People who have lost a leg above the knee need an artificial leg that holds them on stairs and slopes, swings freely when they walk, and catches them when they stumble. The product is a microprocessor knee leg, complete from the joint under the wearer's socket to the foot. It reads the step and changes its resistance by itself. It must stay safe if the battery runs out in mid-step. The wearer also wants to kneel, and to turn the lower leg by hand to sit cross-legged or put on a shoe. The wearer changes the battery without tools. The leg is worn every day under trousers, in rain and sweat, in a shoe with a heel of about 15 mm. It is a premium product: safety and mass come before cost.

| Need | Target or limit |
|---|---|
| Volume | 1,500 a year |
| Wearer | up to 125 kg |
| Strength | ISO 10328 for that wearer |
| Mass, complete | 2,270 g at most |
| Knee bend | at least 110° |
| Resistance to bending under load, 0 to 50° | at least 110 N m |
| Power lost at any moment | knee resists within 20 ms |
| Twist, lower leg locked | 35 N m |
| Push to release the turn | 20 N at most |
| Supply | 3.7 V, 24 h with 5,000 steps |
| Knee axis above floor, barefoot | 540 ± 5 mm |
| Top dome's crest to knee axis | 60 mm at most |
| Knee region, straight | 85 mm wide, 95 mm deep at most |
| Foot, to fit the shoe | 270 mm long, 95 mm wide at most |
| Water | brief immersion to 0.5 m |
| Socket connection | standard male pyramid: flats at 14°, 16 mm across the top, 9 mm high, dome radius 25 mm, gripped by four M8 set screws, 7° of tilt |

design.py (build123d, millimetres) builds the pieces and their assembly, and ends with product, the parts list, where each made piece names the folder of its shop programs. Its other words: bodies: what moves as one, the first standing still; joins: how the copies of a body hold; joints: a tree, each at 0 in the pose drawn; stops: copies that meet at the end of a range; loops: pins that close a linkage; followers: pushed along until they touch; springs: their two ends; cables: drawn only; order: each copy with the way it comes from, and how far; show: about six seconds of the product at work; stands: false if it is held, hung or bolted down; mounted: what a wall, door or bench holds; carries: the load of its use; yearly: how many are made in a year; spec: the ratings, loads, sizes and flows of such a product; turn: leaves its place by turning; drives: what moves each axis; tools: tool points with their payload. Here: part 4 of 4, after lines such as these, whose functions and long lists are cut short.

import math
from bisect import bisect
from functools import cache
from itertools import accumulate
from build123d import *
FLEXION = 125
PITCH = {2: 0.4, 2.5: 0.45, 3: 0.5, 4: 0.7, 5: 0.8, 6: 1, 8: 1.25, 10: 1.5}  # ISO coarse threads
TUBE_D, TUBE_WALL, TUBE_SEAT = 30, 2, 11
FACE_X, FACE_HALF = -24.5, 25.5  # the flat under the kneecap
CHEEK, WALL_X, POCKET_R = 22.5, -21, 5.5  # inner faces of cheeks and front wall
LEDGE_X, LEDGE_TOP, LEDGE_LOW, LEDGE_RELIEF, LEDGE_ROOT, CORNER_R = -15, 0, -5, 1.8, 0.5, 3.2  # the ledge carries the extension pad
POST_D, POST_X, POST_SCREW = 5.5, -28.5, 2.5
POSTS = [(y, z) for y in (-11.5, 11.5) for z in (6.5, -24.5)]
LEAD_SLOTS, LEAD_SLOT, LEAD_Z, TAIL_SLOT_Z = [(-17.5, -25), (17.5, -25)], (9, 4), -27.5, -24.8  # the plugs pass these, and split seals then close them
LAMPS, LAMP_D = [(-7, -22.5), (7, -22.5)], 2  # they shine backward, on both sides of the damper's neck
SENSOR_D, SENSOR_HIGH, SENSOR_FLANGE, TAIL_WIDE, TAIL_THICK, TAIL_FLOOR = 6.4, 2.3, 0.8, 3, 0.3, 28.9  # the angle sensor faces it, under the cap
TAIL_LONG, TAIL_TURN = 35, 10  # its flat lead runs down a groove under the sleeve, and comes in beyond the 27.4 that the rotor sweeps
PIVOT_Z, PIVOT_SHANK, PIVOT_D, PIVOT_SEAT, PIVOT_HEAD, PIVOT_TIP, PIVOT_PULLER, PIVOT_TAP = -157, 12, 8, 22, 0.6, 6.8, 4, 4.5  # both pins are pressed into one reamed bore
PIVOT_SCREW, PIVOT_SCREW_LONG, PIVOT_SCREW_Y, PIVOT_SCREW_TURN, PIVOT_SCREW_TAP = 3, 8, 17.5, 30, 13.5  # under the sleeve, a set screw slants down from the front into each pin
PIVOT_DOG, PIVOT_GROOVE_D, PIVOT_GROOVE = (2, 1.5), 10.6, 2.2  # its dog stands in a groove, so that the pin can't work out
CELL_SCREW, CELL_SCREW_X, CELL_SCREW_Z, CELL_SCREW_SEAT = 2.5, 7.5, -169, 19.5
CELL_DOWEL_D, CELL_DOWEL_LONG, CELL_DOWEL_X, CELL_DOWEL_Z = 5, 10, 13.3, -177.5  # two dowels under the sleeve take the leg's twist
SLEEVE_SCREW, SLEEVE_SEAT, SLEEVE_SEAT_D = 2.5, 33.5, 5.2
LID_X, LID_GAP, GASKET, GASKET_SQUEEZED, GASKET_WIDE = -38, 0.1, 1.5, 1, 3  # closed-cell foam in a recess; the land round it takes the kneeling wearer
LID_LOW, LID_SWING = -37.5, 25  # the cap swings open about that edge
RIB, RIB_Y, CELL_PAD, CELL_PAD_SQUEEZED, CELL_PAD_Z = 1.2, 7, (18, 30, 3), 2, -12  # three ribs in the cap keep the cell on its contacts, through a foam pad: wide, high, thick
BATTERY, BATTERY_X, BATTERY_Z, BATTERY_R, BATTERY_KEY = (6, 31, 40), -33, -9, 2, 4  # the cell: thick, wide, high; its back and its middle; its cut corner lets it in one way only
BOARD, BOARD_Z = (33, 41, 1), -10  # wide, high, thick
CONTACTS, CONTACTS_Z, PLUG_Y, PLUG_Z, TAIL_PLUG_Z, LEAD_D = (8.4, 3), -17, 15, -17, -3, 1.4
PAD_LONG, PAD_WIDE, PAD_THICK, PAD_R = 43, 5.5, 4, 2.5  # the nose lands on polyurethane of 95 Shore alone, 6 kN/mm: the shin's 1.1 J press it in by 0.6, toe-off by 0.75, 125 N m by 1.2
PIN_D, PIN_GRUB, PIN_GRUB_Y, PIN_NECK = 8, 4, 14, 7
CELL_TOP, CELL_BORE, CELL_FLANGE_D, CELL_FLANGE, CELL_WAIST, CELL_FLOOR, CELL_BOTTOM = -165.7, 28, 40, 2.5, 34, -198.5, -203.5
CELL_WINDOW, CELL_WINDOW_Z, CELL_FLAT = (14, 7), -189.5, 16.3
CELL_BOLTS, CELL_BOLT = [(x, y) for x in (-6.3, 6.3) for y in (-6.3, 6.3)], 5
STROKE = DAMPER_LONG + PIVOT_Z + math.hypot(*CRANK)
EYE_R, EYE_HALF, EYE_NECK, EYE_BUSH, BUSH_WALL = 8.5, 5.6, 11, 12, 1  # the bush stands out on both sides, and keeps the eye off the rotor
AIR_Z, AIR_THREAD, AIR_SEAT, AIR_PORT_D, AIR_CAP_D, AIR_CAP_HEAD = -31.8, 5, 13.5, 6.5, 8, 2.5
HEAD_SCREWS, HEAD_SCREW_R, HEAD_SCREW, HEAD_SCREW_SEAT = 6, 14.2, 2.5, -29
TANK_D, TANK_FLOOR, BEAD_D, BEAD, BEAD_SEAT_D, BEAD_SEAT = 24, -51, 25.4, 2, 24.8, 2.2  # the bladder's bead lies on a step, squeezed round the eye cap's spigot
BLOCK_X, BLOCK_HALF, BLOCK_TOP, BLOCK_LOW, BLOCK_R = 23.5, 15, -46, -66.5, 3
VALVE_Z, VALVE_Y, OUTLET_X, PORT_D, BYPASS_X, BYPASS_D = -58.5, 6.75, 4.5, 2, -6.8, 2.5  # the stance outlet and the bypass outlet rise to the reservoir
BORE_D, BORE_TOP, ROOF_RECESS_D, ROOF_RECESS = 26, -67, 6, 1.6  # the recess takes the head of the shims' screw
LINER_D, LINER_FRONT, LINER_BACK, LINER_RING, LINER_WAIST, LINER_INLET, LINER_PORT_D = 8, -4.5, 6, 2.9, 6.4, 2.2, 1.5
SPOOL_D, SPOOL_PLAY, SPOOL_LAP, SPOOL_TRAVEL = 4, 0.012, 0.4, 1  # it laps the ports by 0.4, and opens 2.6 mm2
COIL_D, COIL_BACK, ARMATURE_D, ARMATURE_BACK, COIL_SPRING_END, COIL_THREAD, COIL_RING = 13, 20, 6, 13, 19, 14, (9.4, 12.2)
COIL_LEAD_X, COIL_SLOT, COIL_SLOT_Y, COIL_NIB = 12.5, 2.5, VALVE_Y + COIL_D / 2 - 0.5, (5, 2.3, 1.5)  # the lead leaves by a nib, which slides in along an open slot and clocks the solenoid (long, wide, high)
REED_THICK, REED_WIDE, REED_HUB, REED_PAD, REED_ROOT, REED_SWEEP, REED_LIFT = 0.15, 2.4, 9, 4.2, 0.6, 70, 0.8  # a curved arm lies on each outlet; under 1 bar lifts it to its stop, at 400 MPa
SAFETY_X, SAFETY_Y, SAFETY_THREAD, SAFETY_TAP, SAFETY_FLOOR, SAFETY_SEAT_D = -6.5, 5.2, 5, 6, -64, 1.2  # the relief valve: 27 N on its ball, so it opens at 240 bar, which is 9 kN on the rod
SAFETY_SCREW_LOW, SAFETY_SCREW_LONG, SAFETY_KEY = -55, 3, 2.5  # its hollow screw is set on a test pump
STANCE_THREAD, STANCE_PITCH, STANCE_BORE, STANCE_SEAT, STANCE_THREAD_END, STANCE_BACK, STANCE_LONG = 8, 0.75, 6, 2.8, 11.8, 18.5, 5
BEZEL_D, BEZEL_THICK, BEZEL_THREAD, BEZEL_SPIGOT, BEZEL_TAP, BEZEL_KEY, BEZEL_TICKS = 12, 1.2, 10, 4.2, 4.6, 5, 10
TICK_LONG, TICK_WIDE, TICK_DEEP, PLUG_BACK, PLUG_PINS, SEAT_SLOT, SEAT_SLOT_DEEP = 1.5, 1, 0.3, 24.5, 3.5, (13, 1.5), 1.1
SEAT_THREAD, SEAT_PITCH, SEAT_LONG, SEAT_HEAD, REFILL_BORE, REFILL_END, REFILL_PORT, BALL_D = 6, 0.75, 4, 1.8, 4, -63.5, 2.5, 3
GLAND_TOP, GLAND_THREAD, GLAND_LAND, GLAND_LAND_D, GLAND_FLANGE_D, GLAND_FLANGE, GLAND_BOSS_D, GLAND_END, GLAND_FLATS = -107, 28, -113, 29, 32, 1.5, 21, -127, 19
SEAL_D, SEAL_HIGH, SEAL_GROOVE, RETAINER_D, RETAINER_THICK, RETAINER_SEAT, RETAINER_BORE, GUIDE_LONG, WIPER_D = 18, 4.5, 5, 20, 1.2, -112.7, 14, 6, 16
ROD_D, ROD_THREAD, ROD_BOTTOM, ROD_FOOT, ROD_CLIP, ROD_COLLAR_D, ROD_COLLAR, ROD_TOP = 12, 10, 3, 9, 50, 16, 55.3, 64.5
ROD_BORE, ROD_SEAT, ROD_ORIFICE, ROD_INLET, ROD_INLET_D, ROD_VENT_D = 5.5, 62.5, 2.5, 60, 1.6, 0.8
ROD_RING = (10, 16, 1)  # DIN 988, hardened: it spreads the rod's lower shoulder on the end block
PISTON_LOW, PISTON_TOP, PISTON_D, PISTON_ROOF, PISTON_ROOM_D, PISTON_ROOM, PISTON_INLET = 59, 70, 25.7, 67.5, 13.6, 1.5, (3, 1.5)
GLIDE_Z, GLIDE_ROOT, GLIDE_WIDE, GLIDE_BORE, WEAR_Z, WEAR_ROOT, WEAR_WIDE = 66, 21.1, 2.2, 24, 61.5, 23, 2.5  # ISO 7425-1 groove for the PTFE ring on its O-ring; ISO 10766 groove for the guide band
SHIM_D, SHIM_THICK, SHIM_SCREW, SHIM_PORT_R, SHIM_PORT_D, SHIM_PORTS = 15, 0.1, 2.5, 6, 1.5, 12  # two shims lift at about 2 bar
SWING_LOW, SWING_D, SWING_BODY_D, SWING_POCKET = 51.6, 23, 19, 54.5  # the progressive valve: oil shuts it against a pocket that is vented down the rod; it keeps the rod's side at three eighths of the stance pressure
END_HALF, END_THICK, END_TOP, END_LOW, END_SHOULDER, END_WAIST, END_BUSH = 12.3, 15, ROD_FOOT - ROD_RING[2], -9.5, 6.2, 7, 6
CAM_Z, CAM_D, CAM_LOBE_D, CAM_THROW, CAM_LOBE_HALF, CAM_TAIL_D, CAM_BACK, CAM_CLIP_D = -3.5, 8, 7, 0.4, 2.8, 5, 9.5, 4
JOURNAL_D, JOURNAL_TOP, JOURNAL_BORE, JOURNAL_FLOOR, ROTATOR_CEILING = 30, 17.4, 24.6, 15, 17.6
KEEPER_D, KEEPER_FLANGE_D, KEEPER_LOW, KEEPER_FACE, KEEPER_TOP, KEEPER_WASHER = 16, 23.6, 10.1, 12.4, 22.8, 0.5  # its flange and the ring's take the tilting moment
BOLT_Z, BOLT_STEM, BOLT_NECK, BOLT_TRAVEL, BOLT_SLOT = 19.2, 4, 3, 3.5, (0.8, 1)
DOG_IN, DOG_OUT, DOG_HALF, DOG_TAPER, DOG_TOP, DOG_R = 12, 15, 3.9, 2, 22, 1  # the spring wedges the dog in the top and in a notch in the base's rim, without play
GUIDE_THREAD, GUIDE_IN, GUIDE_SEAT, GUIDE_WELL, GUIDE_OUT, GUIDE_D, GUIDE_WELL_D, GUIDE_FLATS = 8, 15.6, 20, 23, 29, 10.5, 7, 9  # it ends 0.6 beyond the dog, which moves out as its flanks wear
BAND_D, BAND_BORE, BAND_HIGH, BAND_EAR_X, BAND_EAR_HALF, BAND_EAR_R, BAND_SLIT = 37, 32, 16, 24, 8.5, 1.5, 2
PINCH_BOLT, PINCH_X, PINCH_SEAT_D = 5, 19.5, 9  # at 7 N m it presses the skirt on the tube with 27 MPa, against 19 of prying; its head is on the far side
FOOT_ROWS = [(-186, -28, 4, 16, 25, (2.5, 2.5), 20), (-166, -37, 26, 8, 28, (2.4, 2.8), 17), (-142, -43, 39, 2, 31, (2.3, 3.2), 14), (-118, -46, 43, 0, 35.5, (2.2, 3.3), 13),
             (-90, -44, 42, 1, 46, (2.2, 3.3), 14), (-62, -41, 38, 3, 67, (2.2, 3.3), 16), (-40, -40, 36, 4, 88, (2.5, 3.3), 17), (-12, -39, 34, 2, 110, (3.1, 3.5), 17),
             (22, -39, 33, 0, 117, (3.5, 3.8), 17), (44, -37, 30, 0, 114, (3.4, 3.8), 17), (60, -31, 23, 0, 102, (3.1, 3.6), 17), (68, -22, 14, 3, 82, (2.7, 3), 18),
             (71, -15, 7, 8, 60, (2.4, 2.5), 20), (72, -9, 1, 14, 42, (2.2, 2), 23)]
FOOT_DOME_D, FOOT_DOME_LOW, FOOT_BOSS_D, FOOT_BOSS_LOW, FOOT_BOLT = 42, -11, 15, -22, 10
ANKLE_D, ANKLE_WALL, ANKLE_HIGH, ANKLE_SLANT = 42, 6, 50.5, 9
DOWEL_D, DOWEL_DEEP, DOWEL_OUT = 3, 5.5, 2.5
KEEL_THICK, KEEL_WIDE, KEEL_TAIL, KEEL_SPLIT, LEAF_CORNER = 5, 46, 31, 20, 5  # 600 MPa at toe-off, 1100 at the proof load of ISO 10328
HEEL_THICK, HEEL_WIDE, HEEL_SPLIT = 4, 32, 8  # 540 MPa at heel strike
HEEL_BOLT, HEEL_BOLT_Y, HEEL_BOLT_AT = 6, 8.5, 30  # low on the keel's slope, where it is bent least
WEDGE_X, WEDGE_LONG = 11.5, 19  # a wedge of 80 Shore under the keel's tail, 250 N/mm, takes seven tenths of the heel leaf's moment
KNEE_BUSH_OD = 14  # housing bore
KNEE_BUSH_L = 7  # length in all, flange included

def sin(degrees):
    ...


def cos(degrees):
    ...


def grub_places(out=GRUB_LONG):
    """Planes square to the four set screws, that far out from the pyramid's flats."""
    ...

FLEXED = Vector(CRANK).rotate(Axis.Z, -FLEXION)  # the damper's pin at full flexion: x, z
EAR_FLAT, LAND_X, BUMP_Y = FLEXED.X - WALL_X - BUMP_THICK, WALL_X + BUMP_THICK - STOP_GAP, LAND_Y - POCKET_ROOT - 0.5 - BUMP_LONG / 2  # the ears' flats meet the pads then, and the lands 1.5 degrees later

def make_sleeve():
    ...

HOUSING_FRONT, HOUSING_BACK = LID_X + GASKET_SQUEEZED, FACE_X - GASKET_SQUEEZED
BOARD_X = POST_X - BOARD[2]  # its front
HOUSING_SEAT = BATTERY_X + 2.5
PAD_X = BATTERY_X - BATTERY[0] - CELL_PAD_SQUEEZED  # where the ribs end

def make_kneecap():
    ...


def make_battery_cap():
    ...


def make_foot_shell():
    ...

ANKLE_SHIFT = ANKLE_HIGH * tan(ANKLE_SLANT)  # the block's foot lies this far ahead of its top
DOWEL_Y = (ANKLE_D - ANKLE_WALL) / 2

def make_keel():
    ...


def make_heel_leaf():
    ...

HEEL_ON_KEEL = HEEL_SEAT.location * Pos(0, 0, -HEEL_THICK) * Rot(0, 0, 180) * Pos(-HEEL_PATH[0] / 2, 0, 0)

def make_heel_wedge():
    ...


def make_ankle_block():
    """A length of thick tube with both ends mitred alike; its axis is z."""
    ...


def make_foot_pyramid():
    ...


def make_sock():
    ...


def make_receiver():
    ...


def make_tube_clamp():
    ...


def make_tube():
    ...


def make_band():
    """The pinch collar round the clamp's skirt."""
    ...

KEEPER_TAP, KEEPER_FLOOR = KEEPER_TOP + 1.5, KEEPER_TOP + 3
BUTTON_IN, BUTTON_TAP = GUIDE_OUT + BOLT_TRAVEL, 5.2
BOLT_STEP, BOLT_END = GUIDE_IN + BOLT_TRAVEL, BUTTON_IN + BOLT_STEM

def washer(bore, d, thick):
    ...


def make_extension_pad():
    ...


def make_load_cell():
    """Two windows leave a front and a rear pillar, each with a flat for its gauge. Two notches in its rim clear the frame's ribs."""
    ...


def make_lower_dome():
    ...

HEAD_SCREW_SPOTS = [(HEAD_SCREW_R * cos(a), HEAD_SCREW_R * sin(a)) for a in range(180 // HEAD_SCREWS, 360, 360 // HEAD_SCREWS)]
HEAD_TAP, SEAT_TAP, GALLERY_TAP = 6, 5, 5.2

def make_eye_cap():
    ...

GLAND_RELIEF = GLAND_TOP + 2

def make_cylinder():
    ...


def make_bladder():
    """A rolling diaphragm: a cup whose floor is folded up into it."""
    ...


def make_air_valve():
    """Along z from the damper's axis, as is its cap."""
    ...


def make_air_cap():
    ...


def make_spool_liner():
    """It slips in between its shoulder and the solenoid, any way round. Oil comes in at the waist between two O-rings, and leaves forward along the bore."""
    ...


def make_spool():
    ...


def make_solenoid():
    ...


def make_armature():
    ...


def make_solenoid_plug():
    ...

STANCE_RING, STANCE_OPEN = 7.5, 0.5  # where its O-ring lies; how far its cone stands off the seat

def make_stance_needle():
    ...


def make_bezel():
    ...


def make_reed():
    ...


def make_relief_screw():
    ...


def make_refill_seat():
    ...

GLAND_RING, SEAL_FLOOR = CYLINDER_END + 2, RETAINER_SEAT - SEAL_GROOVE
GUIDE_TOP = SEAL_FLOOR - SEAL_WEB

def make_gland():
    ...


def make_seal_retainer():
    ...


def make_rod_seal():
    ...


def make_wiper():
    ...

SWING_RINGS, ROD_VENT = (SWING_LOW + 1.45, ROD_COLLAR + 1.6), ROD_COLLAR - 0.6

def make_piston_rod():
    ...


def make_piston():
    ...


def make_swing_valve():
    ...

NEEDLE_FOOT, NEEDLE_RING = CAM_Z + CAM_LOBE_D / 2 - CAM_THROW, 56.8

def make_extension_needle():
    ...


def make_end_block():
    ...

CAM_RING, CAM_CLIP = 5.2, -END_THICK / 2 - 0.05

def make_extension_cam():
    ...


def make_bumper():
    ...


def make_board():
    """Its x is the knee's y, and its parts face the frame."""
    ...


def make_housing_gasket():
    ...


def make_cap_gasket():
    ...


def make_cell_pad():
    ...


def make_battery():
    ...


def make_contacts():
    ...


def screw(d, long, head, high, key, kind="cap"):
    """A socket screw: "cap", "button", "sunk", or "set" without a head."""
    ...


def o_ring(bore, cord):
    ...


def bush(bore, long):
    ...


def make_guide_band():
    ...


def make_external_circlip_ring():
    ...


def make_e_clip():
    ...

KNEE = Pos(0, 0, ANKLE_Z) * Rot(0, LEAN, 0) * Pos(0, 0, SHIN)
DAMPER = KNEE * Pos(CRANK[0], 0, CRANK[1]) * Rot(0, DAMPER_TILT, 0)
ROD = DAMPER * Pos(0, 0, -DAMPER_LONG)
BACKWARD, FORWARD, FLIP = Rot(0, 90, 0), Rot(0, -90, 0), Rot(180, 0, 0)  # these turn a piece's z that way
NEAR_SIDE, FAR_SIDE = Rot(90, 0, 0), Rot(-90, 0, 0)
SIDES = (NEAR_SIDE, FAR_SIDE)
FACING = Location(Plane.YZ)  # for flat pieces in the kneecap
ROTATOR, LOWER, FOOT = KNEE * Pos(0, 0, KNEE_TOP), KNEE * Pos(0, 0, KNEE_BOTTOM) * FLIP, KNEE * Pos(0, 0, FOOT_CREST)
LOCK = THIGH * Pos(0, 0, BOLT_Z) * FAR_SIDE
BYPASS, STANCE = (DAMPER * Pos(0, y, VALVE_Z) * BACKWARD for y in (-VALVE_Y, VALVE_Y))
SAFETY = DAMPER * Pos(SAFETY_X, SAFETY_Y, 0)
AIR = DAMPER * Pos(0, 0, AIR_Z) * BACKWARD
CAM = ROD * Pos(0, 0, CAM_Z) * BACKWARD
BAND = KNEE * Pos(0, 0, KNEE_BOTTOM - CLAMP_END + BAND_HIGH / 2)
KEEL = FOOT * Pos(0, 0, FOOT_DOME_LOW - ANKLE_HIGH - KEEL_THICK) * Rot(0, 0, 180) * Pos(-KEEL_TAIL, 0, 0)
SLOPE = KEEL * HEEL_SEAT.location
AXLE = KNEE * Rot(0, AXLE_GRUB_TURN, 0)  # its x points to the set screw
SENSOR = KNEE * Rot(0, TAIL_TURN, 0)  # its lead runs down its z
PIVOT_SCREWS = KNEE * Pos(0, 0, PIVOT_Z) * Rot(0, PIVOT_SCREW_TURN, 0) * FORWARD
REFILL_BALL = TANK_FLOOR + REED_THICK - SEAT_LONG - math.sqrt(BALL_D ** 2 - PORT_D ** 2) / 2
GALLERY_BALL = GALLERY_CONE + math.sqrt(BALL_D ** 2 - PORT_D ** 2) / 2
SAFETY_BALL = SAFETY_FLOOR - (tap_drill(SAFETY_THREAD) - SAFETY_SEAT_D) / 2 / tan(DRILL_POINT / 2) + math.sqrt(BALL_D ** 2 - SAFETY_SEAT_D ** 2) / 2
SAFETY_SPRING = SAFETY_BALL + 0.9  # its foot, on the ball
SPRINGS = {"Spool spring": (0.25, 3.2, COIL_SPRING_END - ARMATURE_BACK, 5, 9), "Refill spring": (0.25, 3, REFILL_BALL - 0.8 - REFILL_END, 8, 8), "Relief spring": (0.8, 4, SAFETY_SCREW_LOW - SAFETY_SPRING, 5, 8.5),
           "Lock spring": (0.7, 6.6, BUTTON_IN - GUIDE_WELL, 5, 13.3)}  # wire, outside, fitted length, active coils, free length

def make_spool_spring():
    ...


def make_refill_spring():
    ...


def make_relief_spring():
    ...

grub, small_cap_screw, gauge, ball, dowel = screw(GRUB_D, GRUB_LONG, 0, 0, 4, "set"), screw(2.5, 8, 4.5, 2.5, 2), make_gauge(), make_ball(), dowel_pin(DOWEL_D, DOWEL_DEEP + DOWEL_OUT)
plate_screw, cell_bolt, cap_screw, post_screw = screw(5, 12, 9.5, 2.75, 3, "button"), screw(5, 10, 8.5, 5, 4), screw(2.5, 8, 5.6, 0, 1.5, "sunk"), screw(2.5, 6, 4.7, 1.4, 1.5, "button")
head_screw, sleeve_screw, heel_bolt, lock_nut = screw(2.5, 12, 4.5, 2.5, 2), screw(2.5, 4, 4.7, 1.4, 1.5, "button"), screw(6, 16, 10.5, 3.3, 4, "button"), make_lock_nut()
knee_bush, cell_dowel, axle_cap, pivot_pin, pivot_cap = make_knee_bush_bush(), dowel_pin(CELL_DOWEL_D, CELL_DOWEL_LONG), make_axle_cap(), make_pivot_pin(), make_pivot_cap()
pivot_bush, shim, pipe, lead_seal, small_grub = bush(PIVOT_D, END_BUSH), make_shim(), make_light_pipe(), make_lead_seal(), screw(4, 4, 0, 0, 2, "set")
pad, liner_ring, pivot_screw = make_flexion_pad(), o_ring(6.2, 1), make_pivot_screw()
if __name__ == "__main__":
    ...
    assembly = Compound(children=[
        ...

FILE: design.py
        KNEE * Pos(LEDGE_X - PAD_WIDE / 2, 0, LEDGE_TOP) * make_extension_pad(),  # Extension pad-1
        *[KNEE * Pos(WALL_X, y, FLEXED.Y) * BACKWARD * pad for y in (-BUMP_Y, BUMP_Y)],  # Flexion pad
        *[KNEE * Pos(0, 0, PIVOT_Z) * side * pivot_pin for side in SIDES],  # Pivot pin
        *[PIVOT_SCREWS * Pos(0, y, PIVOT_GROOVE_D / 2) * pivot_screw for y in (-PIVOT_SCREW_Y, PIVOT_SCREW_Y)],  # Pivot screw
        *[KNEE * Pos(0, 0, PIVOT_Z) * side * pivot_cap for side in SIDES],  # Pivot cap
        KNEE * make_load_cell(),  # Load cell-1
        *[KNEE * Rot(0, 0, turn) * Pos(CELL_FLAT, 0, CELL_WINDOW_Z) * gauge for turn in (0, 180)],  # Strain gauge
        *[KNEE * Pos(x, 0, CELL_SCREW_Z) * side * Pos(0, 0, CELL_SCREW_SEAT) * small_cap_screw for side in SIDES for x in (-CELL_SCREW_X, CELL_SCREW_X)],  # Cell screw
        *[KNEE * Pos(0, 0, CELL_DOWEL_Z) * end * Pos(0, 0, CELL_DOWEL_X) * cell_dowel for end in (FORWARD, BACKWARD)],  # Cell dowel
        *[KNEE * Pos(x, y, CELL_FLOOR) * cell_bolt for x, y in CELL_BOLTS],  # Cell bolt
        LOWER * make_lower_dome(),  # Lower dome-1
        KNEE * make_sleeve(),  # Sleeve-1
        *[KNEE * side * Pos(0, 0, SLEEVE_SEAT) * sleeve_screw for side in SIDES],  # Sleeve screw
        KNEE * make_kneecap(),  # Kneecap-1
        KNEE * make_battery_cap(),  # Battery cap-1
        KNEE * Pos(FACE_X - GASKET, 0, 0) * FACING * make_housing_gasket(),  # Housing gasket-1
        KNEE * Pos(HOUSING_FRONT - GASKET, 0, 0) * FACING * make_cap_gasket(),  # Cap gasket-1
        KNEE * Pos(PAD_X, 0, CELL_PAD_Z) * FACING * make_cell_pad(),  # Cell pad-1
        KNEE * Pos(BOARD_X, 0, BOARD_Z) * FACING * make_board(),  # Board-1
        KNEE * Pos(BOARD_X, 0, CONTACTS_Z) * FACING * FLIP * make_contacts(),  # Battery contacts-1
        KNEE * Pos(BATTERY_X - BATTERY[0], 0, BATTERY_Z) * FACING * make_battery(),  # Battery-1
        *[KNEE * Pos(HOUSING_SEAT, y, z) * FORWARD * post_screw for y, z in POSTS],  # Kneecap screw
        *[KNEE * Pos(FACE_X, y, z) * BACKWARD * pipe for y, z in LAMPS],  # Light pipe
        *[KNEE * Pos(FACE_X, y, z) * BACKWARD * lead_seal for y, z in LEAD_SLOTS],  # Lead seal
        DAMPER * make_eye_cap(),  # Eye cap-1
        DAMPER * FAR_SIDE * Pos(0, 0, -EYE_BUSH / 2) * bush(PIN_D, EYE_BUSH),  # Eye bush-1
        *[DAMPER * Pos(x, y, HEAD_SCREW_SEAT) * head_screw for x, y in HEAD_SCREW_SPOTS],  # Head screw
        AIR * make_air_valve(),  # Air valve-1
        AIR * make_air_cap(),  # Air cap-1
        DAMPER * make_bladder(),  # Bladder-1
        DAMPER * make_cylinder(),  # Cylinder-1
        DAMPER * Pos(0, 0, TANK_FLOOR) * make_reed(),  # Reed-1
        DAMPER * Pos(0, 0, TANK_FLOOR + REED_THICK) * make_refill_seat(),  # Refill seat-1
        DAMPER * Pos(0, 0, REFILL_BALL) * ball,  # Ball-1
        DAMPER * Pos(0, 0, REFILL_END) * make_refill_spring(),  # Refill spring-1
        DAMPER * Pos(0, GALLERY_BALL, VALVE_Z) * ball,  # Ball-2
        DAMPER * Pos(0, GALLERY_BALL + BALL_D / 2 + 4, VALVE_Z) * FAR_SIDE * small_grub,  # Set screw-2
        SAFETY * Pos(0, 0, SAFETY_BALL) * ball,  # Ball-3
        SAFETY * Pos(0, 0, SAFETY_SPRING) * make_relief_spring(),  # Relief spring-1
        SAFETY * Pos(0, 0, SAFETY_SCREW_LOW) * make_relief_screw(),  # Relief screw-1
        BYPASS * make_spool_liner(),  # Spool liner-1
        *[BYPASS * Pos(0, 0, z) * liner_ring for z in (-LINER_RING, LINER_RING)],  # Liner O-ring
        BYPASS * make_spool(),  # Spool-1
        BYPASS * make_armature(),  # Armature-1
        BYPASS * Pos(0, 0, ARMATURE_BACK) * make_spool_spring(),  # Spool spring-1
        BYPASS * make_solenoid(),  # Solenoid-1
        BYPASS * Pos(0, 0, LINER_BACK + 0.4) * o_ring(10, 1),  # Solenoid O-ring-1
        BYPASS * make_solenoid_plug(),  # Solenoid plug-1
        STANCE * make_stance_needle(),  # Stance needle-1
        STANCE * Pos(0, 0, STANCE_RING) * o_ring(4.2, 1),  # Stance O-ring-1
        STANCE * make_bezel(),  # Bezel-1
        DAMPER * make_gland(),  # Gland-1
        DAMPER * Pos(0, 0, GLAND_RING) * o_ring(26.3, 1.5),  # Gland O-ring-1
        DAMPER * Pos(0, 0, RETAINER_SEAT) * make_seal_retainer(),  # Seal retainer-1
        DAMPER * Pos(0, 0, SEAL_FLOOR) * make_rod_seal(),  # Rod seal-1
        DAMPER * Pos(0, 0, GUIDE_TOP - GUIDE_LONG) * bush(ROD_D, GUIDE_LONG),  # Guide bush-1
        DAMPER * Pos(0, 0, GLAND_END) * make_wiper(),  # Wiper-1
        ROD * make_piston_rod(),  # Piston rod-1
        ROD * Pos(0, 0, ROD_CLIP) * make_external_circlip_ring(),  # Circlip-1
        ROD * make_swing_valve(),  # Swing valve-1
        ROD * Pos(0, 0, SWING_RINGS[0]) * o_ring(11.8, 1),  # Swing O-ring-1
        ROD * Pos(0, 0, SWING_RINGS[1]) * o_ring(14, 1),  # Boss O-ring-1
        ROD * make_piston(),  # Piston-1
        ROD * Pos(0, 0, GLIDE_Z + GLIDE_WIDE / 2) * o_ring(20.8, 1.8),  # Piston O-ring-1
        ROD * Pos(0, 0, GLIDE_Z + 0.1) * washer(GLIDE_BORE, BORE_D + 0.04, GLIDE_WIDE - 0.2),  # Piston seal-1
        ROD * Pos(0, 0, WEAR_Z + 0.05) * make_guide_band(),  # Guide band-1
        *[ROD * Pos(0, 0, PISTON_TOP + k * SHIM_THICK) * shim for k in (0, 1)],  # Shim
        ROD * Pos(0, 0, PISTON_TOP + 2 * SHIM_THICK) * sleeve_screw,  # Shim screw-1
        ROD * make_extension_needle(),  # Extension needle-1
        ROD * Pos(0, 0, NEEDLE_RING) * o_ring(3.7, 1),  # Needle O-ring-1
        ROD * Pos(0, 0, ROD_FOOT) * make_bumper(),  # Bumper-1
        ROD * Pos(0, 0, END_TOP) * washer(*ROD_RING),  # Rod ring-1
        ROD * make_end_block(),  # End block-1
        *[ROD * side * Pos(0, 0, END_HALF - END_BUSH) * pivot_bush for side in SIDES],  # Pivot bush
        CAM * make_extension_cam(),  # Extension cam-1
        CAM * Pos(0, 0, CAM_RING) * o_ring(6.2, 1),  # Cam O-ring-1
        CAM * Pos(0, 0, CAM_CLIP - 0.72) * make_e_clip(),  # E-clip-1
        LOWER * make_tube_clamp(),  # Tube clamp-1
        BAND * make_band(),  # Band-1
        BAND * Pos(PINCH_X, BAND_EAR_HALF, 0) * FAR_SIDE * screw(5, 16, 8.5, 5, 4),  # Pinch bolt-1
        FOOT * Pos(0, 0, TUBE_SEAT) * make_tube(),  # Tube-1
        FOOT * make_receiver(),  # Receiver-1
        FOOT * make_foot_pyramid(),  # Foot pyramid-1
        FOOT * Pos(0, 0, FOOT_DOME_LOW) * Rot(0, ANKLE_SLANT, 0) * make_ankle_block(),  # Ankle block-1
        FOOT * Pos(0, DOWEL_Y, FOOT_DOME_LOW - DOWEL_DEEP) * dowel,  # Dowel-1
        FOOT * Pos(-ANKLE_SHIFT, DOWEL_Y, FOOT_DOME_LOW - ANKLE_HIGH - DOWEL_OUT) * dowel,  # Dowel-2
        KEEL * make_keel(),  # Keel-1
        KEEL * Pos(KEEL_TAIL, 0, 0) * FLIP * screw(10, 55, 17.5, 5.5, 6, "button"),  # Foot bolt-1
        KEEL * HEEL_ON_KEEL * make_heel_leaf(),  # Heel leaf-1
        KEEL * Pos(WEDGE_X, 0, 0) * make_heel_wedge(),  # Heel wedge-1
        *[SLOPE * Pos(0, y, KEEL_THICK) * heel_bolt for y in (-HEEL_BOLT_Y, HEEL_BOLT_Y)],  # Heel bolt
        *[SLOPE * Pos(0, y, -HEEL_THICK) * FLIP * lock_nut for y in (-HEEL_BOLT_Y, HEEL_BOLT_Y)],  # Heel nut
        Pos(0, 0, 0) * make_sock(),  # Sock-1
        Pos(0, 0, 0) * make_foot_shell(),  # Foot shell-1
    ])


def at(place, x=0, y=0, z=0):
    return [round(v, 3) for v in (place * Pos(x, y, z)).position]


def way(place, x=0, y=0, z=0):
    return [round(v, 6) for v in (place * Pos(x, y, z)).position - place.position]


def made(name, material, finish, **more):
    return {name: {"folder": name.lower().replace(" ", "_"), "material": material, "finish": finish, **more}}


def bought(name, what, finish=None, material=None, grams=None, **more):
    return {name: {k: v for k, v in {"bought": what, "finish": finish, "material": material, "grams": grams, **more}.items() if v is not None}}


def seal_ring(name, bore, cord, shore=70, coat=""):
    return bought(name, f"O-ring {bore} x {cord}, NBR {shore}{coat}", "black rubber", "rubber NBR")


def thread(male, d, pitch, start, end):
    return {"male": male, "d": d, "pitch": pitch, "from": list(start), "to": list(end)}


def on_z(male, d, pitch, z0, z1):
    return thread(male, d, pitch, (0, 0, z0), (0, 0, z1))


def copies(name, first, last):
    return [f"{name}-{k}" for k in range(first, last + 1)]


def ones(names, count=1):
    return [copy for name in names.split(", ") for copy in copies(name, 1, count)]


def put(names, place=None, direction=None, travel=40):
    return {"put": names.split(", ") if isinstance(names, str) else names, **({"from": way(place, *direction), "travel": travel} if place else {})}


def grubs(joint, first):
    return [put(f"Pyramid screw-{first + k}", joint, place.z_dir, 20) for k, place in enumerate(grub_places())]


def both_sides(name, place, each=1, travel=30):
    return [put(copies(name, 1 + k * each, (k + 1) * each), place, (0, side, 0), travel) for k, side in enumerate((-1, 1))]


def group(name, first, *steps):
    return {"group": name, "steps": [put(first), *steps]}


def joint(name, kind, on, moves, place, axis, **more):
    return {"name": name, "type": kind, "on": on, "moves": moves, "at": at(place), "axis": way(place, *axis), **more}


def stop(name, value, *between):
    return {"joint": name, "at": value, "between": list(between)}


def each(kind, pairs):
    return [[f"{a}-{k + 1}", f"{b}-{1 + k * (b == 'Pivot pin')}", kind] for a, b, count in pairs for k in range(count)]


def lead(d, *points):
    return {"d": d, "finish": "black rubber", "through": [[owner, at(place, *spot), way(place, *direction)] for owner, place, spot, direction in points]}


def board_lead(side):
    """From its plug on the board, through its seal in the frame."""
    y, z = LEAD_SLOTS[side > 0][0], LEAD_Z
    return [("shin", KNEE, spot, direction) for spot, direction in (((POST_X + 1.5, side * PLUG_Y, PLUG_Z), (0, side, 0)), ((POST_X - 1, side * 18.6, z + 5), DOWN), ((FACE_X - 0.6, y, z), BACK), ((WALL_X, y, z), BACK))]


UP, DOWN, BACK, FRONT, NEAR, AWAY = (0, 0, 1), (0, 0, -1), (1, 0, 0), (-1, 0, 0), (0, -1, 0), (0, 1, 0)
ALLOY, STAINLESS = "aluminium 7075-T6", "stainless steel 303"
BLACK, SATIN, GREY = "#1c1c1e anodised aluminium", "#b9b2a4 satin stainless steel", "#aeaca6 satin stainless steel"
DURAL, HARD, STRIP, BRASS, ACETAL, NITRILE = "aluminium 6061-T6", "stainless steel 420", "stainless spring steel 301", "brass C360", "acetal (POM)", "rubber NBR"
ADAPTER = HARD  # hardened
TITANIUM = "titanium Ti-6Al-4V"  # the pyramids below the rotator

LEAF = "alloy steel 42CrMo4"
PLASTIC, STEEL, RUBBER = "#2b2b2e plastic", "stainless steel", "black rubber"
USER_NEWTONS, TWIST, AIR_BAR, OIL_BAR = 1226, 35, 20, 250  # a wearer of 125 kg; N m about the leg; the highest charge, 6.9 bar, with the rod driven fast to its end; the relief valve at full flow
SOLENOID = "tubular wet-armature solenoid 3.7 V 7 W pulsed, 0.5 W holding, 2 ohm, 13 x 14, stroke 1"  # 450 ampere-turns: 2 N across the open gap, against 0.8 N of spring; a quarter of them hold it home with 2.5 N, against 1.1
STANCE_SHUT = 360 * STANCE_OPEN / STANCE_PITCH

product = {
    "name": "Microprocessor knee leg",
    "yearly": 1500,
    "pieces": {
        **made("Frame", ALLOY, "polished aluminium"),
        **made("Sleeve", "TPU", PLASTIC), **made("Kneecap", "PC-ABS", "#262628 plastic"), **made("Battery cap", "PC-ABS", PLASTIC),
        **made("Housing gasket", "foam", RUBBER), **made("Cap gasket", "foam", RUBBER), **made("Cell pad", "foam", RUBBER), **made("Board", "FR4", "green"),
        **made("Rotor", ALLOY, BLACK), **made("Top pyramid", TITANIUM, "#6f6f6c satin titanium"), **made("Axle", HARD, STEEL), **made("Magnet cup", BRASS, "brass"), **made("Axle cap", DURAL, BLACK),
        **made("Extension pad", "TPU", RUBBER), **made("Flexion pad", NITRILE, RUBBER), **made("Damper pin", HARD, STEEL),
        **made("Pivot pin", HARD, STEEL), **made("Pivot cap", ACETAL, PLASTIC),
        **made("Load cell", ALLOY, "aluminium"), **made("Lower dome", TITANIUM, "#232325 paint"),
        **made("Eye cap", ALLOY, BLACK), **made("Bladder", NITRILE, RUBBER), **made("Air cap", NITRILE, RUBBER),
        **made("Cylinder", ALLOY, BLACK, threads=[on_z(False, GLAND_THREAD, 1, GLAND_LAND, GLAND_RELIEF), on_z(False, SEAT_THREAD, SEAT_PITCH, TANK_FLOOR, TANK_FLOOR - SEAT_TAP),
                                                  thread(False, STANCE_THREAD, STANCE_PITCH, (BLOCK_X - BEZEL_TAP - 1.2, VALVE_Y, VALVE_Z), (STANCE_THREAD_END, VALVE_Y, VALVE_Z)),
                                                  thread(False, BEZEL_THREAD, STANCE_PITCH, (BLOCK_X, VALVE_Y, VALVE_Z), (BLOCK_X - BEZEL_TAP, VALVE_Y, VALVE_Z)),
                                                  thread(False, COIL_THREAD, 1, (BLOCK_X, -VALVE_Y, VALVE_Z), (COIL_BACK - 1.5, -VALVE_Y, VALVE_Z))]),
        **made("Reed", STRIP, STEEL, flexible=True), **made("Refill seat", BRASS, "brass", threads=[on_z(True, SEAT_THREAD, SEAT_PITCH, -SEAT_LONG, -1.2)]),
        **made("Spool liner", HARD, STEEL), **made("Spool", HARD, STEEL), **made("Solenoid plug", DURAL, BLACK, threads=[on_z(True, COIL_THREAD, 1, COIL_BACK, PLUG_BACK)]),
        **made("Stance needle", STAINLESS, STEEL, threads=[on_z(True, STANCE_THREAD, STANCE_PITCH, STANCE_BACK - STANCE_LONG, STANCE_BACK)]),
        **made("Bezel", ALLOY, "aluminium", threads=[on_z(True, BEZEL_THREAD, STANCE_PITCH, BLOCK_X - BEZEL_SPIGOT, BLOCK_X - 1.2)]),
        **made("Gland", ALLOY, BLACK, threads=[on_z(True, GLAND_THREAD, 1, GLAND_LAND + 1, GLAND_TOP)]), **made("Seal retainer", BRASS, "brass"),
        **made("Piston rod", "alloy steel 42CrMo4", "chrome", threads=[on_z(True, ROD_THREAD, 1, ROD_BOTTOM, ROD_FOOT - 1.5), on_z(True, ROD_THREAD, 1, 2 * ROD_INLET - PISTON_LOW, ROD_TOP)]),
        **made("Piston", ALLOY, BLACK, threads=[on_z(False, ROD_THREAD, 1, PISTON_LOW, PISTON_ROOF - PISTON_ROOM)]), **made("Swing valve", ALLOY, BLACK), **made("Shim", STRIP, STEEL, flexible=True),
        **made("Extension needle", HARD, STEEL), **made("Extension cam", HARD, STEEL), **made("End block", ALLOY, BLACK, threads=[on_z(False, ROD_THREAD, 1, END_TOP, ROD_BOTTOM - 1.5)]),
        **made("Bumper", NITRILE, RUBBER), **{name: part for name in SPRINGS for part in made(name, "stainless steel 304", STEEL).values()},
        **made("Rotator top", HARD, SATIN, threads=[thread(False, GUIDE_THREAD, 1, (0, GUIDE_SEAT, BOLT_Z), (0, GUIDE_IN - 1.5, BOLT_Z)), on_z(False, KEEPER_D, 1, ROTATOR_CEILING, KEEPER_TAP)]), **made("Rotator base", HARD, SATIN),
        **made("Rotator bearing", "phosphor bronze", "nickel"), **made("Rotator keeper", HARD, STEEL, threads=[on_z(True, KEEPER_D, 1, ROTATOR_CEILING - 1, KEEPER_TOP)]), **made("Keeper washer", "phosphor bronze", "bronze"),
        **made("Lock bolt", STAINLESS, STEEL, threads=[on_z(True, BOLT_STEM, PITCH[BOLT_STEM], BUTTON_IN - 1.2, BOLT_END), on_z(True, BOLT_NECK, PITCH[BOLT_NECK], DOG_IN, DOG_OUT)]),
        **made("Lock dog", HARD, STEEL, threads=[thread(False, BOLT_NECK, PITCH[BOLT_NECK], (0, DOG_IN, BOLT_Z), (0, DOG_OUT, BOLT_Z))]), **made("Heel wedge", "rubber NR", RUBBER),
        **made("Bolt guide", BRASS, "nickel", threads=[on_z(True, GUIDE_THREAD, 1, GUIDE_IN, GUIDE_SEAT - 1.2)]),
        **made("Button", DURAL, BLACK, threads=[on_z(False, BOLT_STEM, PITCH[BOLT_STEM], BUTTON_IN, BUTTON_IN + BUTTON_TAP)]),
        **made("Tube clamp", ADAPTER, GREY), **made("Receiver", ADAPTER, GREY), **made("Tube", ALLOY, "#b8bbba anodised aluminium"), **made("Band", ALLOY, "#b4bcbd paint"),
        **made("Foot pyramid", TITANIUM, "#aeaca6 satin titanium"), **made("Ankle block", DURAL, BLACK), **made("Keel", LEAF, "blackened steel"), **made("Heel leaf", LEAF, "blackened steel"),
        **made("Foot shell", "rubber NR", "#c99a68 plastic"),
        **bought("Sock", "prosthetic foot sock, knitted polyethylene fibre, size 27", "#dcdfe2 fabric", "fabric", 15),
        **bought("Pyramid screw", "ISO4026 M8x12", "zinc steel"),  # class 45H of ISO 898-5, zinc flake coated; tightened to 15 N m
        **bought("Set screw", "ISO4026 M4x4", "stainless steel"), **bought("Keeper screw", "ISO4026 M8x10", "stainless steel"),
        **bought("Plate screw", "ISO7380 M5x12", "stainless steel"), **bought("Axle cap screw", "ISO10642 M2.5x8", "stainless steel"), **bought("Cell screw", "ISO4762 M2.5x8", "blackened stainless steel"),
        **bought("Cell bolt", "ISO4762 M5x10", "stainless steel"), **bought("Sleeve screw", "ISO7380 M2.5x4", "stainless steel"), **bought("Kneecap screw", "ISO7380 M2.5x6", "stainless steel"),
        **bought("Head screw", "ISO4762 M2.5x12", "stainless steel"), **bought("Shim screw", "ISO7380 M2.5x4", "stainless steel"), **bought("Pinch bolt", "ISO4762 M5x16", "blackened steel"),
        **bought("Foot bolt", "ISO7380 M10x55", "stainless steel"), **bought("Heel bolt", "ISO7380 M6x16", "stainless steel"),
        **bought("Heel nut", "ISO7040 M6", "stainless steel"), **bought("Dowel", "ISO2338 3x8", "stainless steel"), **bought("Cell dowel", "ISO2338 5x10", "stainless steel"), **bought("Ball", "BALL 3", "stainless steel"), **bought("E-clip", "DIN6799 4", "stainless steel"),
        **bought("Circlip", "shaft circlip DIN 471 12 x 1, groove 11.5 x 1.1", "blackened spring steel", "spring steel", 0.496, flexible=True),
        **bought("Knee bush", "flanged composite bush 12 x 14 x 7, flange 20", "tin-plated steel", "mild steel strip with sintered bronze and PTFE lining", 3.35),
        **{name: part for name, size, grams in (("Eye bush", "8 x 10 x 12", 2.54), ("Pivot bush", "8 x 10 x 6", 1.3), ("Guide bush", "12 x 14 x 6", 1.9))
           for part in bought(name, f"wrapped composite bush {size}", "tin-plated steel", "mild steel strip with sintered bronze and PTFE lining", grams).values()},
        **bought("Rod seal", "hydraulic rod seal 12 x 18 x 4.5, polyurethane u-cup, 400 bar", "blue", "polyurethane 93 shore a", 0.62), **bought("Wiper", "press-in rod wiper 12 x 16 x 2.5, NBR", "black rubber", "rubber NBR"),
        **seal_ring("Solenoid O-ring", 10, 1), **seal_ring("Stance O-ring", 4.2, 1), **seal_ring("Gland O-ring", 26.3, 1.5, 90), **seal_ring("Swing O-ring", 11.8, 1, coat=", PTFE coated"), **seal_ring("Boss O-ring", 14, 1, coat=", PTFE coated"),
        **seal_ring("Piston O-ring", 20.8, 1.8), **seal_ring("Needle O-ring", 3.7, 1, 90), **seal_ring("Cam O-ring", 6.2, 1), **seal_ring("Liner O-ring", 6.2, 1, 90),
        **bought("Piston seal", "piston glide ring 26 x 24 x 2, bronze-filled PTFE, 400 bar", "#6b5a3c plastic", "PTFE", 0.5, flexible=True),
        **bought("Guide band", "split piston guide band 26 x 23 x 2.4, bronze-filled PTFE", "#6b5a3c plastic", "PTFE", 0.8, flexible=True),
        **bought("Rod ring", "shim ring 10 x 16 x 1, hardened steel, DIN 988", "bright steel", "hardened spring steel", 1),
        **bought("Air valve", "miniature shock absorber air valve M5 with sealing collar, 35 bar", "brass", "brass", 1, threads=[on_z(True, AIR_THREAD, 0.8, AIR_SEAT - 5, AIR_SEAT)]),
        **bought("Relief screw", "hollow lock screw M5 x 3, hexagon 2.5 right through", STEEL, "stainless steel", 0.3, threads=[on_z(True, SAFETY_THREAD, PITCH[SAFETY_THREAD], 0, SAFETY_SCREW_LONG)]),
        **bought("Pivot screw", "dog point set screw ISO 4028 M3 x 8", STEEL, "stainless steel", 0.3, threads=[on_z(True, PIVOT_SCREW, PITCH[PIVOT_SCREW], PIVOT_DOG[1], PIVOT_SCREW_LONG)]),
        **bought("Solenoid", SOLENOID, "blackened steel", "steel and copper", 11),
        **bought("Armature", SOLENOID, "bright steel", "soft iron", 1.4),
        **bought("Angle magnet", "disc magnet 4 x 3, magnetised across, neodymium", "nickel", "neodymium", 0.3),
        **bought("Angle sensor", "potted on-axis magnetic angle sensor, 12 bit, I2C, 3.3 V, flange 13.9, with flat lead of 4 ways at 0.5", "black plastic", "epoxy", 0.4),
        **bought("Strain gauge", "foil strain gauge half bridge 1000 ohm, sealed", "#b5762a plastic", "polyimide", 0.05),
        **bought("Battery", "lithium-ion pack 31 x 40 x 6 in a hard case with one cut corner, 3.7 V 710 mAh, with protection board and thermistor, three pads on its face", "#3a3d42 plastic", "lithium-ion cell", 15),
        **bought("Battery contacts", "spring-pin battery connector, 3 poles, 2.54 pitch, 2 A", "gold", "brass pins in nylon", 0.3),
        **bought("Light pipe", "flanged light pipe 2 x 3.5", "clear", "PC"), **bought("Lead seal", "split cable grommet for a slot 9 x 4, way 1.4, silicone", "black rubber", "silicone"),
    },
    "bodies": {
        "thigh": ["Rotator top-1", "Rotator bearing-1", "Rotator keeper-1", "Keeper washer-1", "Keeper screw-1", "Lock spring-1", "Bolt guide-1"],
        "button": ["Lock dog-1", "Lock bolt-1", "Button-1"],
        "rotor": ["Rotator base-1", *copies("Pyramid screw", 1, 4), "Top pyramid-1", *copies("Plate screw", 1, 4), "Rotor-1", *ones("Axle, Magnet cup, Angle magnet, Damper pin"), "Set screw-1", "Set screw-3"],
        "shin": [*ones("Frame, Angle sensor, Load cell, Lower dome, Sleeve, Kneecap, Battery cap, Housing gasket, Cap gasket, Cell pad, Board, Battery contacts, Battery, Extension pad"),
                 *ones("Flexion pad, Knee bush, Cell dowel, Axle cap, Pivot pin, Pivot screw, Pivot cap, Strain gauge, Sleeve screw, Light pipe, Lead seal, Dowel, Heel bolt, Heel nut", 2), *ones("Axle cap screw, Cell screw, Cell bolt, Kneecap screw", 4),
                 *copies("Pyramid screw", 5, 12), *ones("Tube clamp, Pinch bolt, Band, Tube, Receiver, Foot pyramid, Ankle block, Keel, Foot bolt, Heel leaf, Heel wedge, Sock, Foot shell")],
        "cylinder": [*ones("Cylinder, Eye cap, Eye bush, Air valve, Air cap, Bladder, Reed, Refill seat, Refill spring, Relief spring, Relief screw, Spool liner, Spool spring, Solenoid, Solenoid O-ring, Solenoid plug, Bezel"),
                     *ones("Gland, Gland O-ring, Seal retainer, Rod seal, Guide bush, Wiper"), *ones("Head screw", HEAD_SCREWS), *ones("Ball", 3), *ones("Liner O-ring", 2), "Set screw-2"],
        "rod": [*ones("Piston rod, Circlip, Piston, Boss O-ring, Piston O-ring, Piston seal, Guide band, Shim screw, Bumper, Rod ring, End block"), *ones("Shim, Pivot bush", 2)],
        "spool": ones("Spool, Armature"), "stance needle": ones("Stance needle, Stance O-ring"), "swing valve": ones("Swing valve, Swing O-ring"),
        "cam": ones("Extension cam, Cam O-ring, E-clip"), "extension needle": ones("Extension needle, Needle O-ring"),
    },
    "joins": [  # every thread but the stance needle's also has anaerobic compound, which locks it and seals the piston and the refill seat; it is not listed
        *each("press", [("Knee bush", "Frame", 2), ("Pivot pin", "Frame", 2), ("Cell dowel", "Frame", 2), ("Cell dowel", "Load cell", 2), ("Eye bush", "Eye cap", 1), ("Pivot bush", "End block", 2), ("Guide bush", "Gland", 1), ("Wiper", "Gland", 1), ("Seal retainer", "Gland", 1),
                        ("Armature", "Spool", 1), ("Air cap", "Eye cap", 1), ("Rotator bearing", "Rotator top", 1), ("Dowel", "Ankle block", 2),
                        ("Lead seal", "Frame", 2), ("Pivot cap", "Pivot pin", 2)]),
        *each("glue", [("Tube", "Receiver", 1), ("Strain gauge", "Load cell", 2), ("Extension pad", "Frame", 1), ("Flexion pad", "Frame", 2), ("Angle magnet", "Magnet cup", 1), ("Magnet cup", "Axle", 1),
                       ("Load cell", "Frame", 1), ("Cap gasket", "Kneecap", 1), ("Cell pad", "Battery cap", 1), ("Light pipe", "Frame", 2),
                       ("Heel wedge", "Keel", 1), ("Heel wedge", "Heel leaf", 1)]),
        *each("clamp", [("Tube clamp", "Tube", 1), ("Band", "Tube clamp", 1)]), *each("snap", [("Battery cap", "Kneecap", 1)]), *each("solder", [("Battery contacts", "Board", 1)]),
    ],
    "joints": [
        joint("knee", "hinge", "rotor", "shin", KNEE, NEAR, range=[0, FLEXION], holds_by=["Piston seal-1", "Cylinder-1"], lifted=True),  # the oil behind the stance needle holds it, not the ring's friction
        joint("rotator", "hinge", "thigh", "rotor", ROTATOR, UP, after={"release": BOLT_TRAVEL}, holds_by=["Lock dog-1", "Rotator base-1"], lifted=True),
        joint("release", "slide", "thigh", "button", LOCK, DOWN, range=[0, BOLT_TRAVEL]),
        joint("damper pivot", "hinge", "rotor", "cylinder", DAMPER, NEAR),
        joint("damper", "slide", "cylinder", "rod", ROD, UP, range=[0, round(STROKE, 2)]),
        joint("bypass", "slide", "cylinder", "spool", BYPASS, UP, range=[0, SPOOL_TRAVEL]),
        joint("stance", "screw", "cylinder", "stance needle", STANCE, DOWN, pitch=STANCE_PITCH, range=[-360 * (BLOCK_X - BEZEL_SPIGOT - STANCE_BACK) / STANCE_PITCH, STANCE_SHUT], holds_by=["Stance O-ring-1", "Cylinder-1"]),
        joint("swing", "slide", "rod", "swing valve", ROD, DOWN, range=[0, round(SWING_LOW - ROD_CLIP - 1, 2)], holds_by="load"),
        joint("extension", "hinge", "rod", "cam", CAM, DOWN, holds_by=["Cam O-ring-1", "End block-1"]),
        joint("extension needle", "slide", "rod", "extension needle", ROD, UP, range=[0, 2 * CAM_THROW]),
    ],
    "loops": [{"between": ["rod", "shin"], "at": at(ROD), "axis": way(ROD, *NEAR)}],
    "followers": [{"joint": "extension needle", "between": ["Extension needle-1", "Extension cam-1"], "toward": -1}],  # the oil's pressure keeps it on the cam
    "stops": [stop("knee", 0, "Rotor-1", "Extension pad-1"), stop("knee", FLEXION, "Rotor-1", "Flexion pad-1"), stop("release", 0, "Lock dog-1", "Rotator base-1"), stop("release", BOLT_TRAVEL, "Button-1", "Bolt guide-1"),
              stop("bypass", 0, "Armature-1", "Spool liner-1"), stop("bypass", SPOOL_TRAVEL, "Armature-1", "Solenoid-1")],
    "springs": [{"copy": "Lock spring-1", "from": ["thigh", at(LOCK, z=GUIDE_WELL)], "to": ["button", at(LOCK, z=BUTTON_IN)]},
                {"copy": "Spool spring-1", "from": ["cylinder", at(BYPASS, z=COIL_SPRING_END)], "to": ["spool", at(BYPASS, z=ARMATURE_BACK)]}],
    "drives": [{"joint": "bypass", "by": ["Solenoid-1", "Armature-1"], "rated": 2, "peak": 4, "speed": 200}],  # the wearer moves the knee; the controller moves only its valve
    "tools": [{"on": "Foot shell-1", "at": [FOOT_ROWS[3][0], 0, 0], "payload_kg": 125}],
    # Supply: one rail of 3.7 V from the cell (protection and thermistor inside) through J1 and fuse F1, 1.85 A at most and about 17 mA over a day; U1 makes 3.3 V of it for the logic.
    # Solenoid, 2 ohm: Q1 with flyback diode D3, plug J2, first lead. Late in stance it gets full current for 15 ms, then a quarter of it while the knee bends freely, 400 ms at most: 55 mAh in 5000 steps.
    # It is cut at the top of the heel rise, and at once if the gauges find weight or the bending falters (a stumble); the spring then shuts the spool in 10 ms, whatever the flow.
    # Past 92 degrees the crank drives the rod in as the knee straightens, so there the bypass is opened for as long as it does.
    # Gauges, a full bridge: amplifier U3 (gain 201, zeroed by U2's DAC), plug J3, second lead and its link. Angle sensor: socket J4, flat lead; it is zeroed whenever the unloaded knee rests on its pad.
    # The second lead is tacked with silicone into the front corner of the trough, where the damper never comes
    # There is no stop button: without current the bypass is shut, and the knee carries.
    "cables": [
        lead(LEAD_D, *board_lead(-1), ("shin", KNEE, (-9, -21, -36), (1, -0.1, -1)), ("shin", KNEE, (-3, -22.5, -70), (0.4, 0, -1)), ("cylinder", DAMPER, (3, -22.5, VALVE_Z - 12), (0.5, 0, 1)),
             ("cylinder", DAMPER, (COIL_LEAD_X, -VALVE_Y - COIL_D / 2 - COIL_NIB[2], VALVE_Z), AWAY)),
        lead(LEAD_D, *board_lead(1), *[("shin", KNEE, *spot) for spot in (((-11, 20.5, -44), DOWN), ((-11, 22.3, -92), (0, -0.12, -1)), ((-12.3, 15.4, -135), (0, -0.25, -1)), ((-10.8, 8, -152), (0, -0.3, -1)), ((-10, 4, -171), (0.2, 0, -1)),
                                                                           ((-1, 9, CELL_WINDOW_Z + 1), (0, 1, -0.4)), ((-7, 17.6, CELL_WINDOW_Z), (-1, 0, 0)), ((-15.6, 10.6, CELL_WINDOW_Z), (-0.55, -0.8, 0)),
                                                                           ((-CELL_FLAT - 1, 2, CELL_WINDOW_Z), NEAR))]),
        lead(LEAD_D, *[("shin", KNEE, (-r * cos(a), -r * sin(a), CELL_WINDOW_Z), (sin(a), -cos(a), 0)) for a, r in ((7, 17.4), (40, 19), (90, 19), (140, 19), (173, 17.4))]),
        lead(TAIL_THICK, *[("shin", KNEE, *spot) for spot in (((POST_X + 1, PLUG_Y, TAIL_PLUG_Z), AWAY), ((POST_X + 1, 19.8, TAIL_PLUG_Z - 5), DOWN), ((POST_X + 1, 19.8, PLUG_Z), DOWN),
                                                              ((FACE_X - 0.6, LEAD_SLOTS[1][0], TAIL_SLOT_Z), BACK), ((WALL_X, LEAD_SLOTS[1][0], TAIL_SLOT_Z), BACK), ((-15, CHEEK - 2.5, -30), (1, 0.2, -1)))],
             *[("shin", SENSOR, *spot) for spot in (((-2.5, CHEEK - 1.5, -TAIL_LONG), BACK), ((0, CHEEK + 1.5, -TAIL_LONG), AWAY), ((0, TAIL_FLOOR - 1.5, -TAIL_LONG), AWAY),
                                                    ((0, TAIL_FLOOR + TAIL_THICK, 2 - TAIL_LONG), UP), ((0, TAIL_FLOOR + TAIL_THICK, -KNEE_BUSH_OD / 2 - 2), UP))]),
    ],
    "order": [
        put("Frame-1"), put("Extension pad-1", KNEE, UP), put(ones("Flexion pad", 2), KNEE, BACK, 60), put(ones("Light pipe", 2), KNEE, FRONT, 20),
        *[{"put": [f"Knee bush-{k}"], "path": [way(KNEE, 0, side * 2 * KNEE_BUSH_L, 0), way(KNEE, 0, 0, 40)]} for k, side in ((1, 1), (2, -1))],  # each is drawn in from between the cheeks
        group("gland", "Gland-1", *[put(name, DAMPER, UP, 25) for name in ones("Rod seal, Seal retainer, Gland O-ring")], *[put(name, DAMPER, DOWN, 15) for name in ones("Guide bush, Wiper")]),
        group("swing valve", "Swing valve-1", put("Swing O-ring-1", ROD, DOWN, 15)),
        group("piston", "Piston-1", *[put(name, ROD, UP, 15) for name in (*ones("Guide band, Piston O-ring, Piston seal"), "Shim-1", "Shim-2", "Shim screw-1")]),
        group("needle", "Extension needle-1", put("Needle O-ring-1", ROD, UP, 20)),
        group("cam", "Extension cam-1", put("Cam O-ring-1", CAM, UP, 15)),
        group("end block", "End block-1", *both_sides("Pivot bush", ROD), put("@cam", CAM, UP, 25), put("E-clip-1", CAM, FRONT, 15)),
        group("rod", "Piston rod-1", put("Boss O-ring-1", ROD, UP, 15), put("@swing valve", ROD, DOWN, 60), put("Circlip-1", ROD, DOWN, 55), put("@piston", ROD, UP, 20), put("@needle", ROD, DOWN, 70), put("@gland", ROD, DOWN, 60),
              put("Bumper-1", ROD, DOWN, 20), put("Rod ring-1", ROD, DOWN, 15), put("@end block", ROD, DOWN, 20)),  # piston and end block are tightened against each other, by a pin spanner in the ports
        group("liner", "Spool liner-1", put("Liner O-ring-1", BYPASS, DOWN, 15), put("Liner O-ring-2", BYPASS, UP, 15)),
        group("spool", "Spool-1", put("Armature-1", BYPASS, UP, 15)),
        group("stance needle", "Stance needle-1", put("Stance O-ring-1", STANCE, DOWN, 15)),
        group("eye cap", "Eye cap-1", put("Eye bush-1", DAMPER, NEAR, 20), put("Air valve-1", AIR, UP, 15), put("Air cap-1", AIR, UP, 15)),
        group("damper", "Cylinder-1", put("@liner", BYPASS, UP), *[put(name, DAMPER, UP, 35) for name in ("Ball-3", *ones("Relief spring, Relief screw, Reed, Refill spring, Ball, Refill seat"))],
              *[put(name, BYPASS, UP) for name in ("@spool", *ones("Spool spring, Solenoid O-ring, Solenoid, Solenoid plug"))], put("@stance needle", STANCE, UP, 30), put("Bezel-1", STANCE, UP, 15),
              put("@rod", DAMPER, DOWN), put("Bladder-1", DAMPER, UP, 20), put("@eye cap", DAMPER, UP, 20), put(ones("Head screw", HEAD_SCREWS), DAMPER, UP, 20),
              put("Ball-2", DAMPER, AWAY, 20), put("Set screw-2", DAMPER, AWAY, 20)),  # the oil goes in before these two, and the air after
        group("rotor", "Rotor-1", put("Top pyramid-1", KNEE, UP, 15),
              put(ones("Plate screw", 4), KNEE, UP, 25), put("@damper", KNEE, BACK), put("Damper pin-1", KNEE, NEAR, 50), put("Set screw-1", KNEE, DOWN, 12)),
        group("axle", "Axle-1", put("Magnet cup-1", KNEE, AWAY, 15), put("Angle magnet-1", KNEE, AWAY, 15)),
        put("@rotor", KNEE, BACK, 70), put("@axle", KNEE, NEAR, 70), put("Set screw-3", AXLE, BACK, 20), put("Angle sensor-1", KNEE, AWAY, 15), *both_sides("Axle cap", KNEE), *both_sides("Axle cap screw", KNEE, 2),
        *both_sides("Pivot pin", KNEE), put(ones("Pivot screw", 2), PIVOT_SCREWS, UP, 20), *both_sides("Pivot cap", KNEE),
        group("load cell", "Load cell-1", put("Strain gauge-1", KNEE, BACK, 15), put("Strain gauge-2", KNEE, FRONT, 15), put("Lower dome-1", KNEE, DOWN, 20), put(ones("Cell bolt", 4), KNEE, UP, 45)),
        put("@load cell", KNEE, DOWN), *both_sides("Cell screw", KNEE, 2), put("Cell dowel-1", KNEE, FRONT, 20), put("Cell dowel-2", KNEE, BACK, 20), put(ones("Lead seal", 2), KNEE, FRONT, 20),
        put("Sleeve-1", KNEE, DOWN, 250), *both_sides("Sleeve screw", KNEE),
        group("keeper", "Rotator keeper-1", put("Keeper washer-1", ROTATOR, UP, 15)),
        group("rotator", "Rotator top-1", *[put(name, ROTATOR, DOWN, 15) for name in ones("Lock dog, Rotator bearing")], *[put(name, LOCK, UP) for name in ones("Bolt guide, Lock bolt, Lock spring, Button")],
              *[put(name, ROTATOR, DOWN, 25) for name in ("Rotator base-1", "@keeper", "Keeper screw-1")]),
        put("@rotator", ROTATOR, UP, 25), *grubs(ROTATOR, 1),
        group("board", "Board-1", put("Battery contacts-1", KNEE, FRONT, 10)),
        *[put(name, KNEE, FRONT) for name in ("Housing gasket-1", "@board", "Kneecap-1", ones("Kneecap screw", 4), "Cap gasket-1", "Battery-1")],
        group("cap", "Battery cap-1", put("Cell pad-1", KNEE, BACK, 15)),
        {**put("@cap", KNEE, FRONT), "turn": {"at": at(KNEE, LID_X, 0, LID_LOW), "axis": way(KNEE, *NEAR), "angle": LID_SWING}},
        group("clamp", "Tube clamp-1", put("Band-1", BAND, DOWN, 25), put("Pinch bolt-1", BAND, AWAY, 25)),
        group("pylon", "Tube-1", put("Receiver-1", FOOT, DOWN), put("@clamp", FOOT, UP, 50)),
        put("@pylon", KNEE, DOWN, 25), *grubs(LOWER, 5),
        group("ankle", "Ankle block-1", put("Dowel-1", FOOT, UP, 15), put("Dowel-2", FOOT, DOWN, 15), put("Foot pyramid-1", FOOT, UP, 20)),
        group("foot", "Keel-1", put("@ankle", FOOT, UP, 20), put("Foot bolt-1", FOOT, DOWN, 70), put("Heel wedge-1", FOOT, DOWN, 20), put("Heel leaf-1", SLOPE, DOWN, 20),
              put(ones("Heel bolt", 2), SLOPE, UP, 30), put(ones("Heel nut", 2), SLOPE, DOWN, 15),
              put("Sock-1", Pos(0, 0, 0), (-1, 0, -0.4), 260), put("Foot shell-1", Pos(0, 0, 0), (-1, 0, -0.4), 260)),  # both are stretched over the heel
        put("@foot", FOOT, DOWN, 25), *grubs(FOOT, 9),
    ],
    "show": [
        {"move": {"knee": 15}, "seconds": 0.4}, {"move": {"knee": 2}, "seconds": 0.4}, {"move": {"bypass": SPOOL_TRAVEL}, "seconds": 0.1},
        {"move": {"knee": 57}, "seconds": 0.4}, {"move": {"knee": 60, "bypass": 0}, "seconds": 0.1}, {"move": {"knee": 0}, "seconds": 0.4}, {"move": {"knee": FLEXION}, "seconds": 1.1}, {"move": {"knee": 90, "release": BOLT_TRAVEL}, "seconds": 0.5},
        {"move": {"rotator": 90}, "seconds": 0.8}, {"move": {"rotator": 0}, "seconds": 0.8}, {"move": {"knee": 0, "release": 0}, "seconds": 0.9},
    ],
    "stands": False, "mounted": ["Rotator top-1"],  # it hangs on the wearer's socket
    "carries": [{"on": [leaf_name], "newtons": USER_NEWTONS, "way": way(KNEE, sin(slant), 0, cos(slant))}  # in turn, along the load lines of ISO 10328: toe-off and heel strike
                for leaf_name, slant in (("Keel-1", 6.5), ("Heel leaf-1", -11.3))],
    "spec": {
        "grams": 2270,
        "volts": 3.7, "run_hours": 24,
        "loads": [{"in": "Cylinder-1", "bar": OIL_BAR}, {"in": "Eye cap-1", "bar": AIR_BAR}, {"joint": "rotator", "newton_metres": TWIST}],
        "flows": [{"of": "oil", "bar": OIL_BAR, "in": at(DAMPER, z=BORE_TOP - 3), "out": at(DAMPER, BYPASS_X, -VALVE_Y, TANK_FLOOR - 1), "open": {"bypass": SPOOL_TRAVEL}, "shut": {"bypass": 0}, "bore": 0.8}],
    },
}
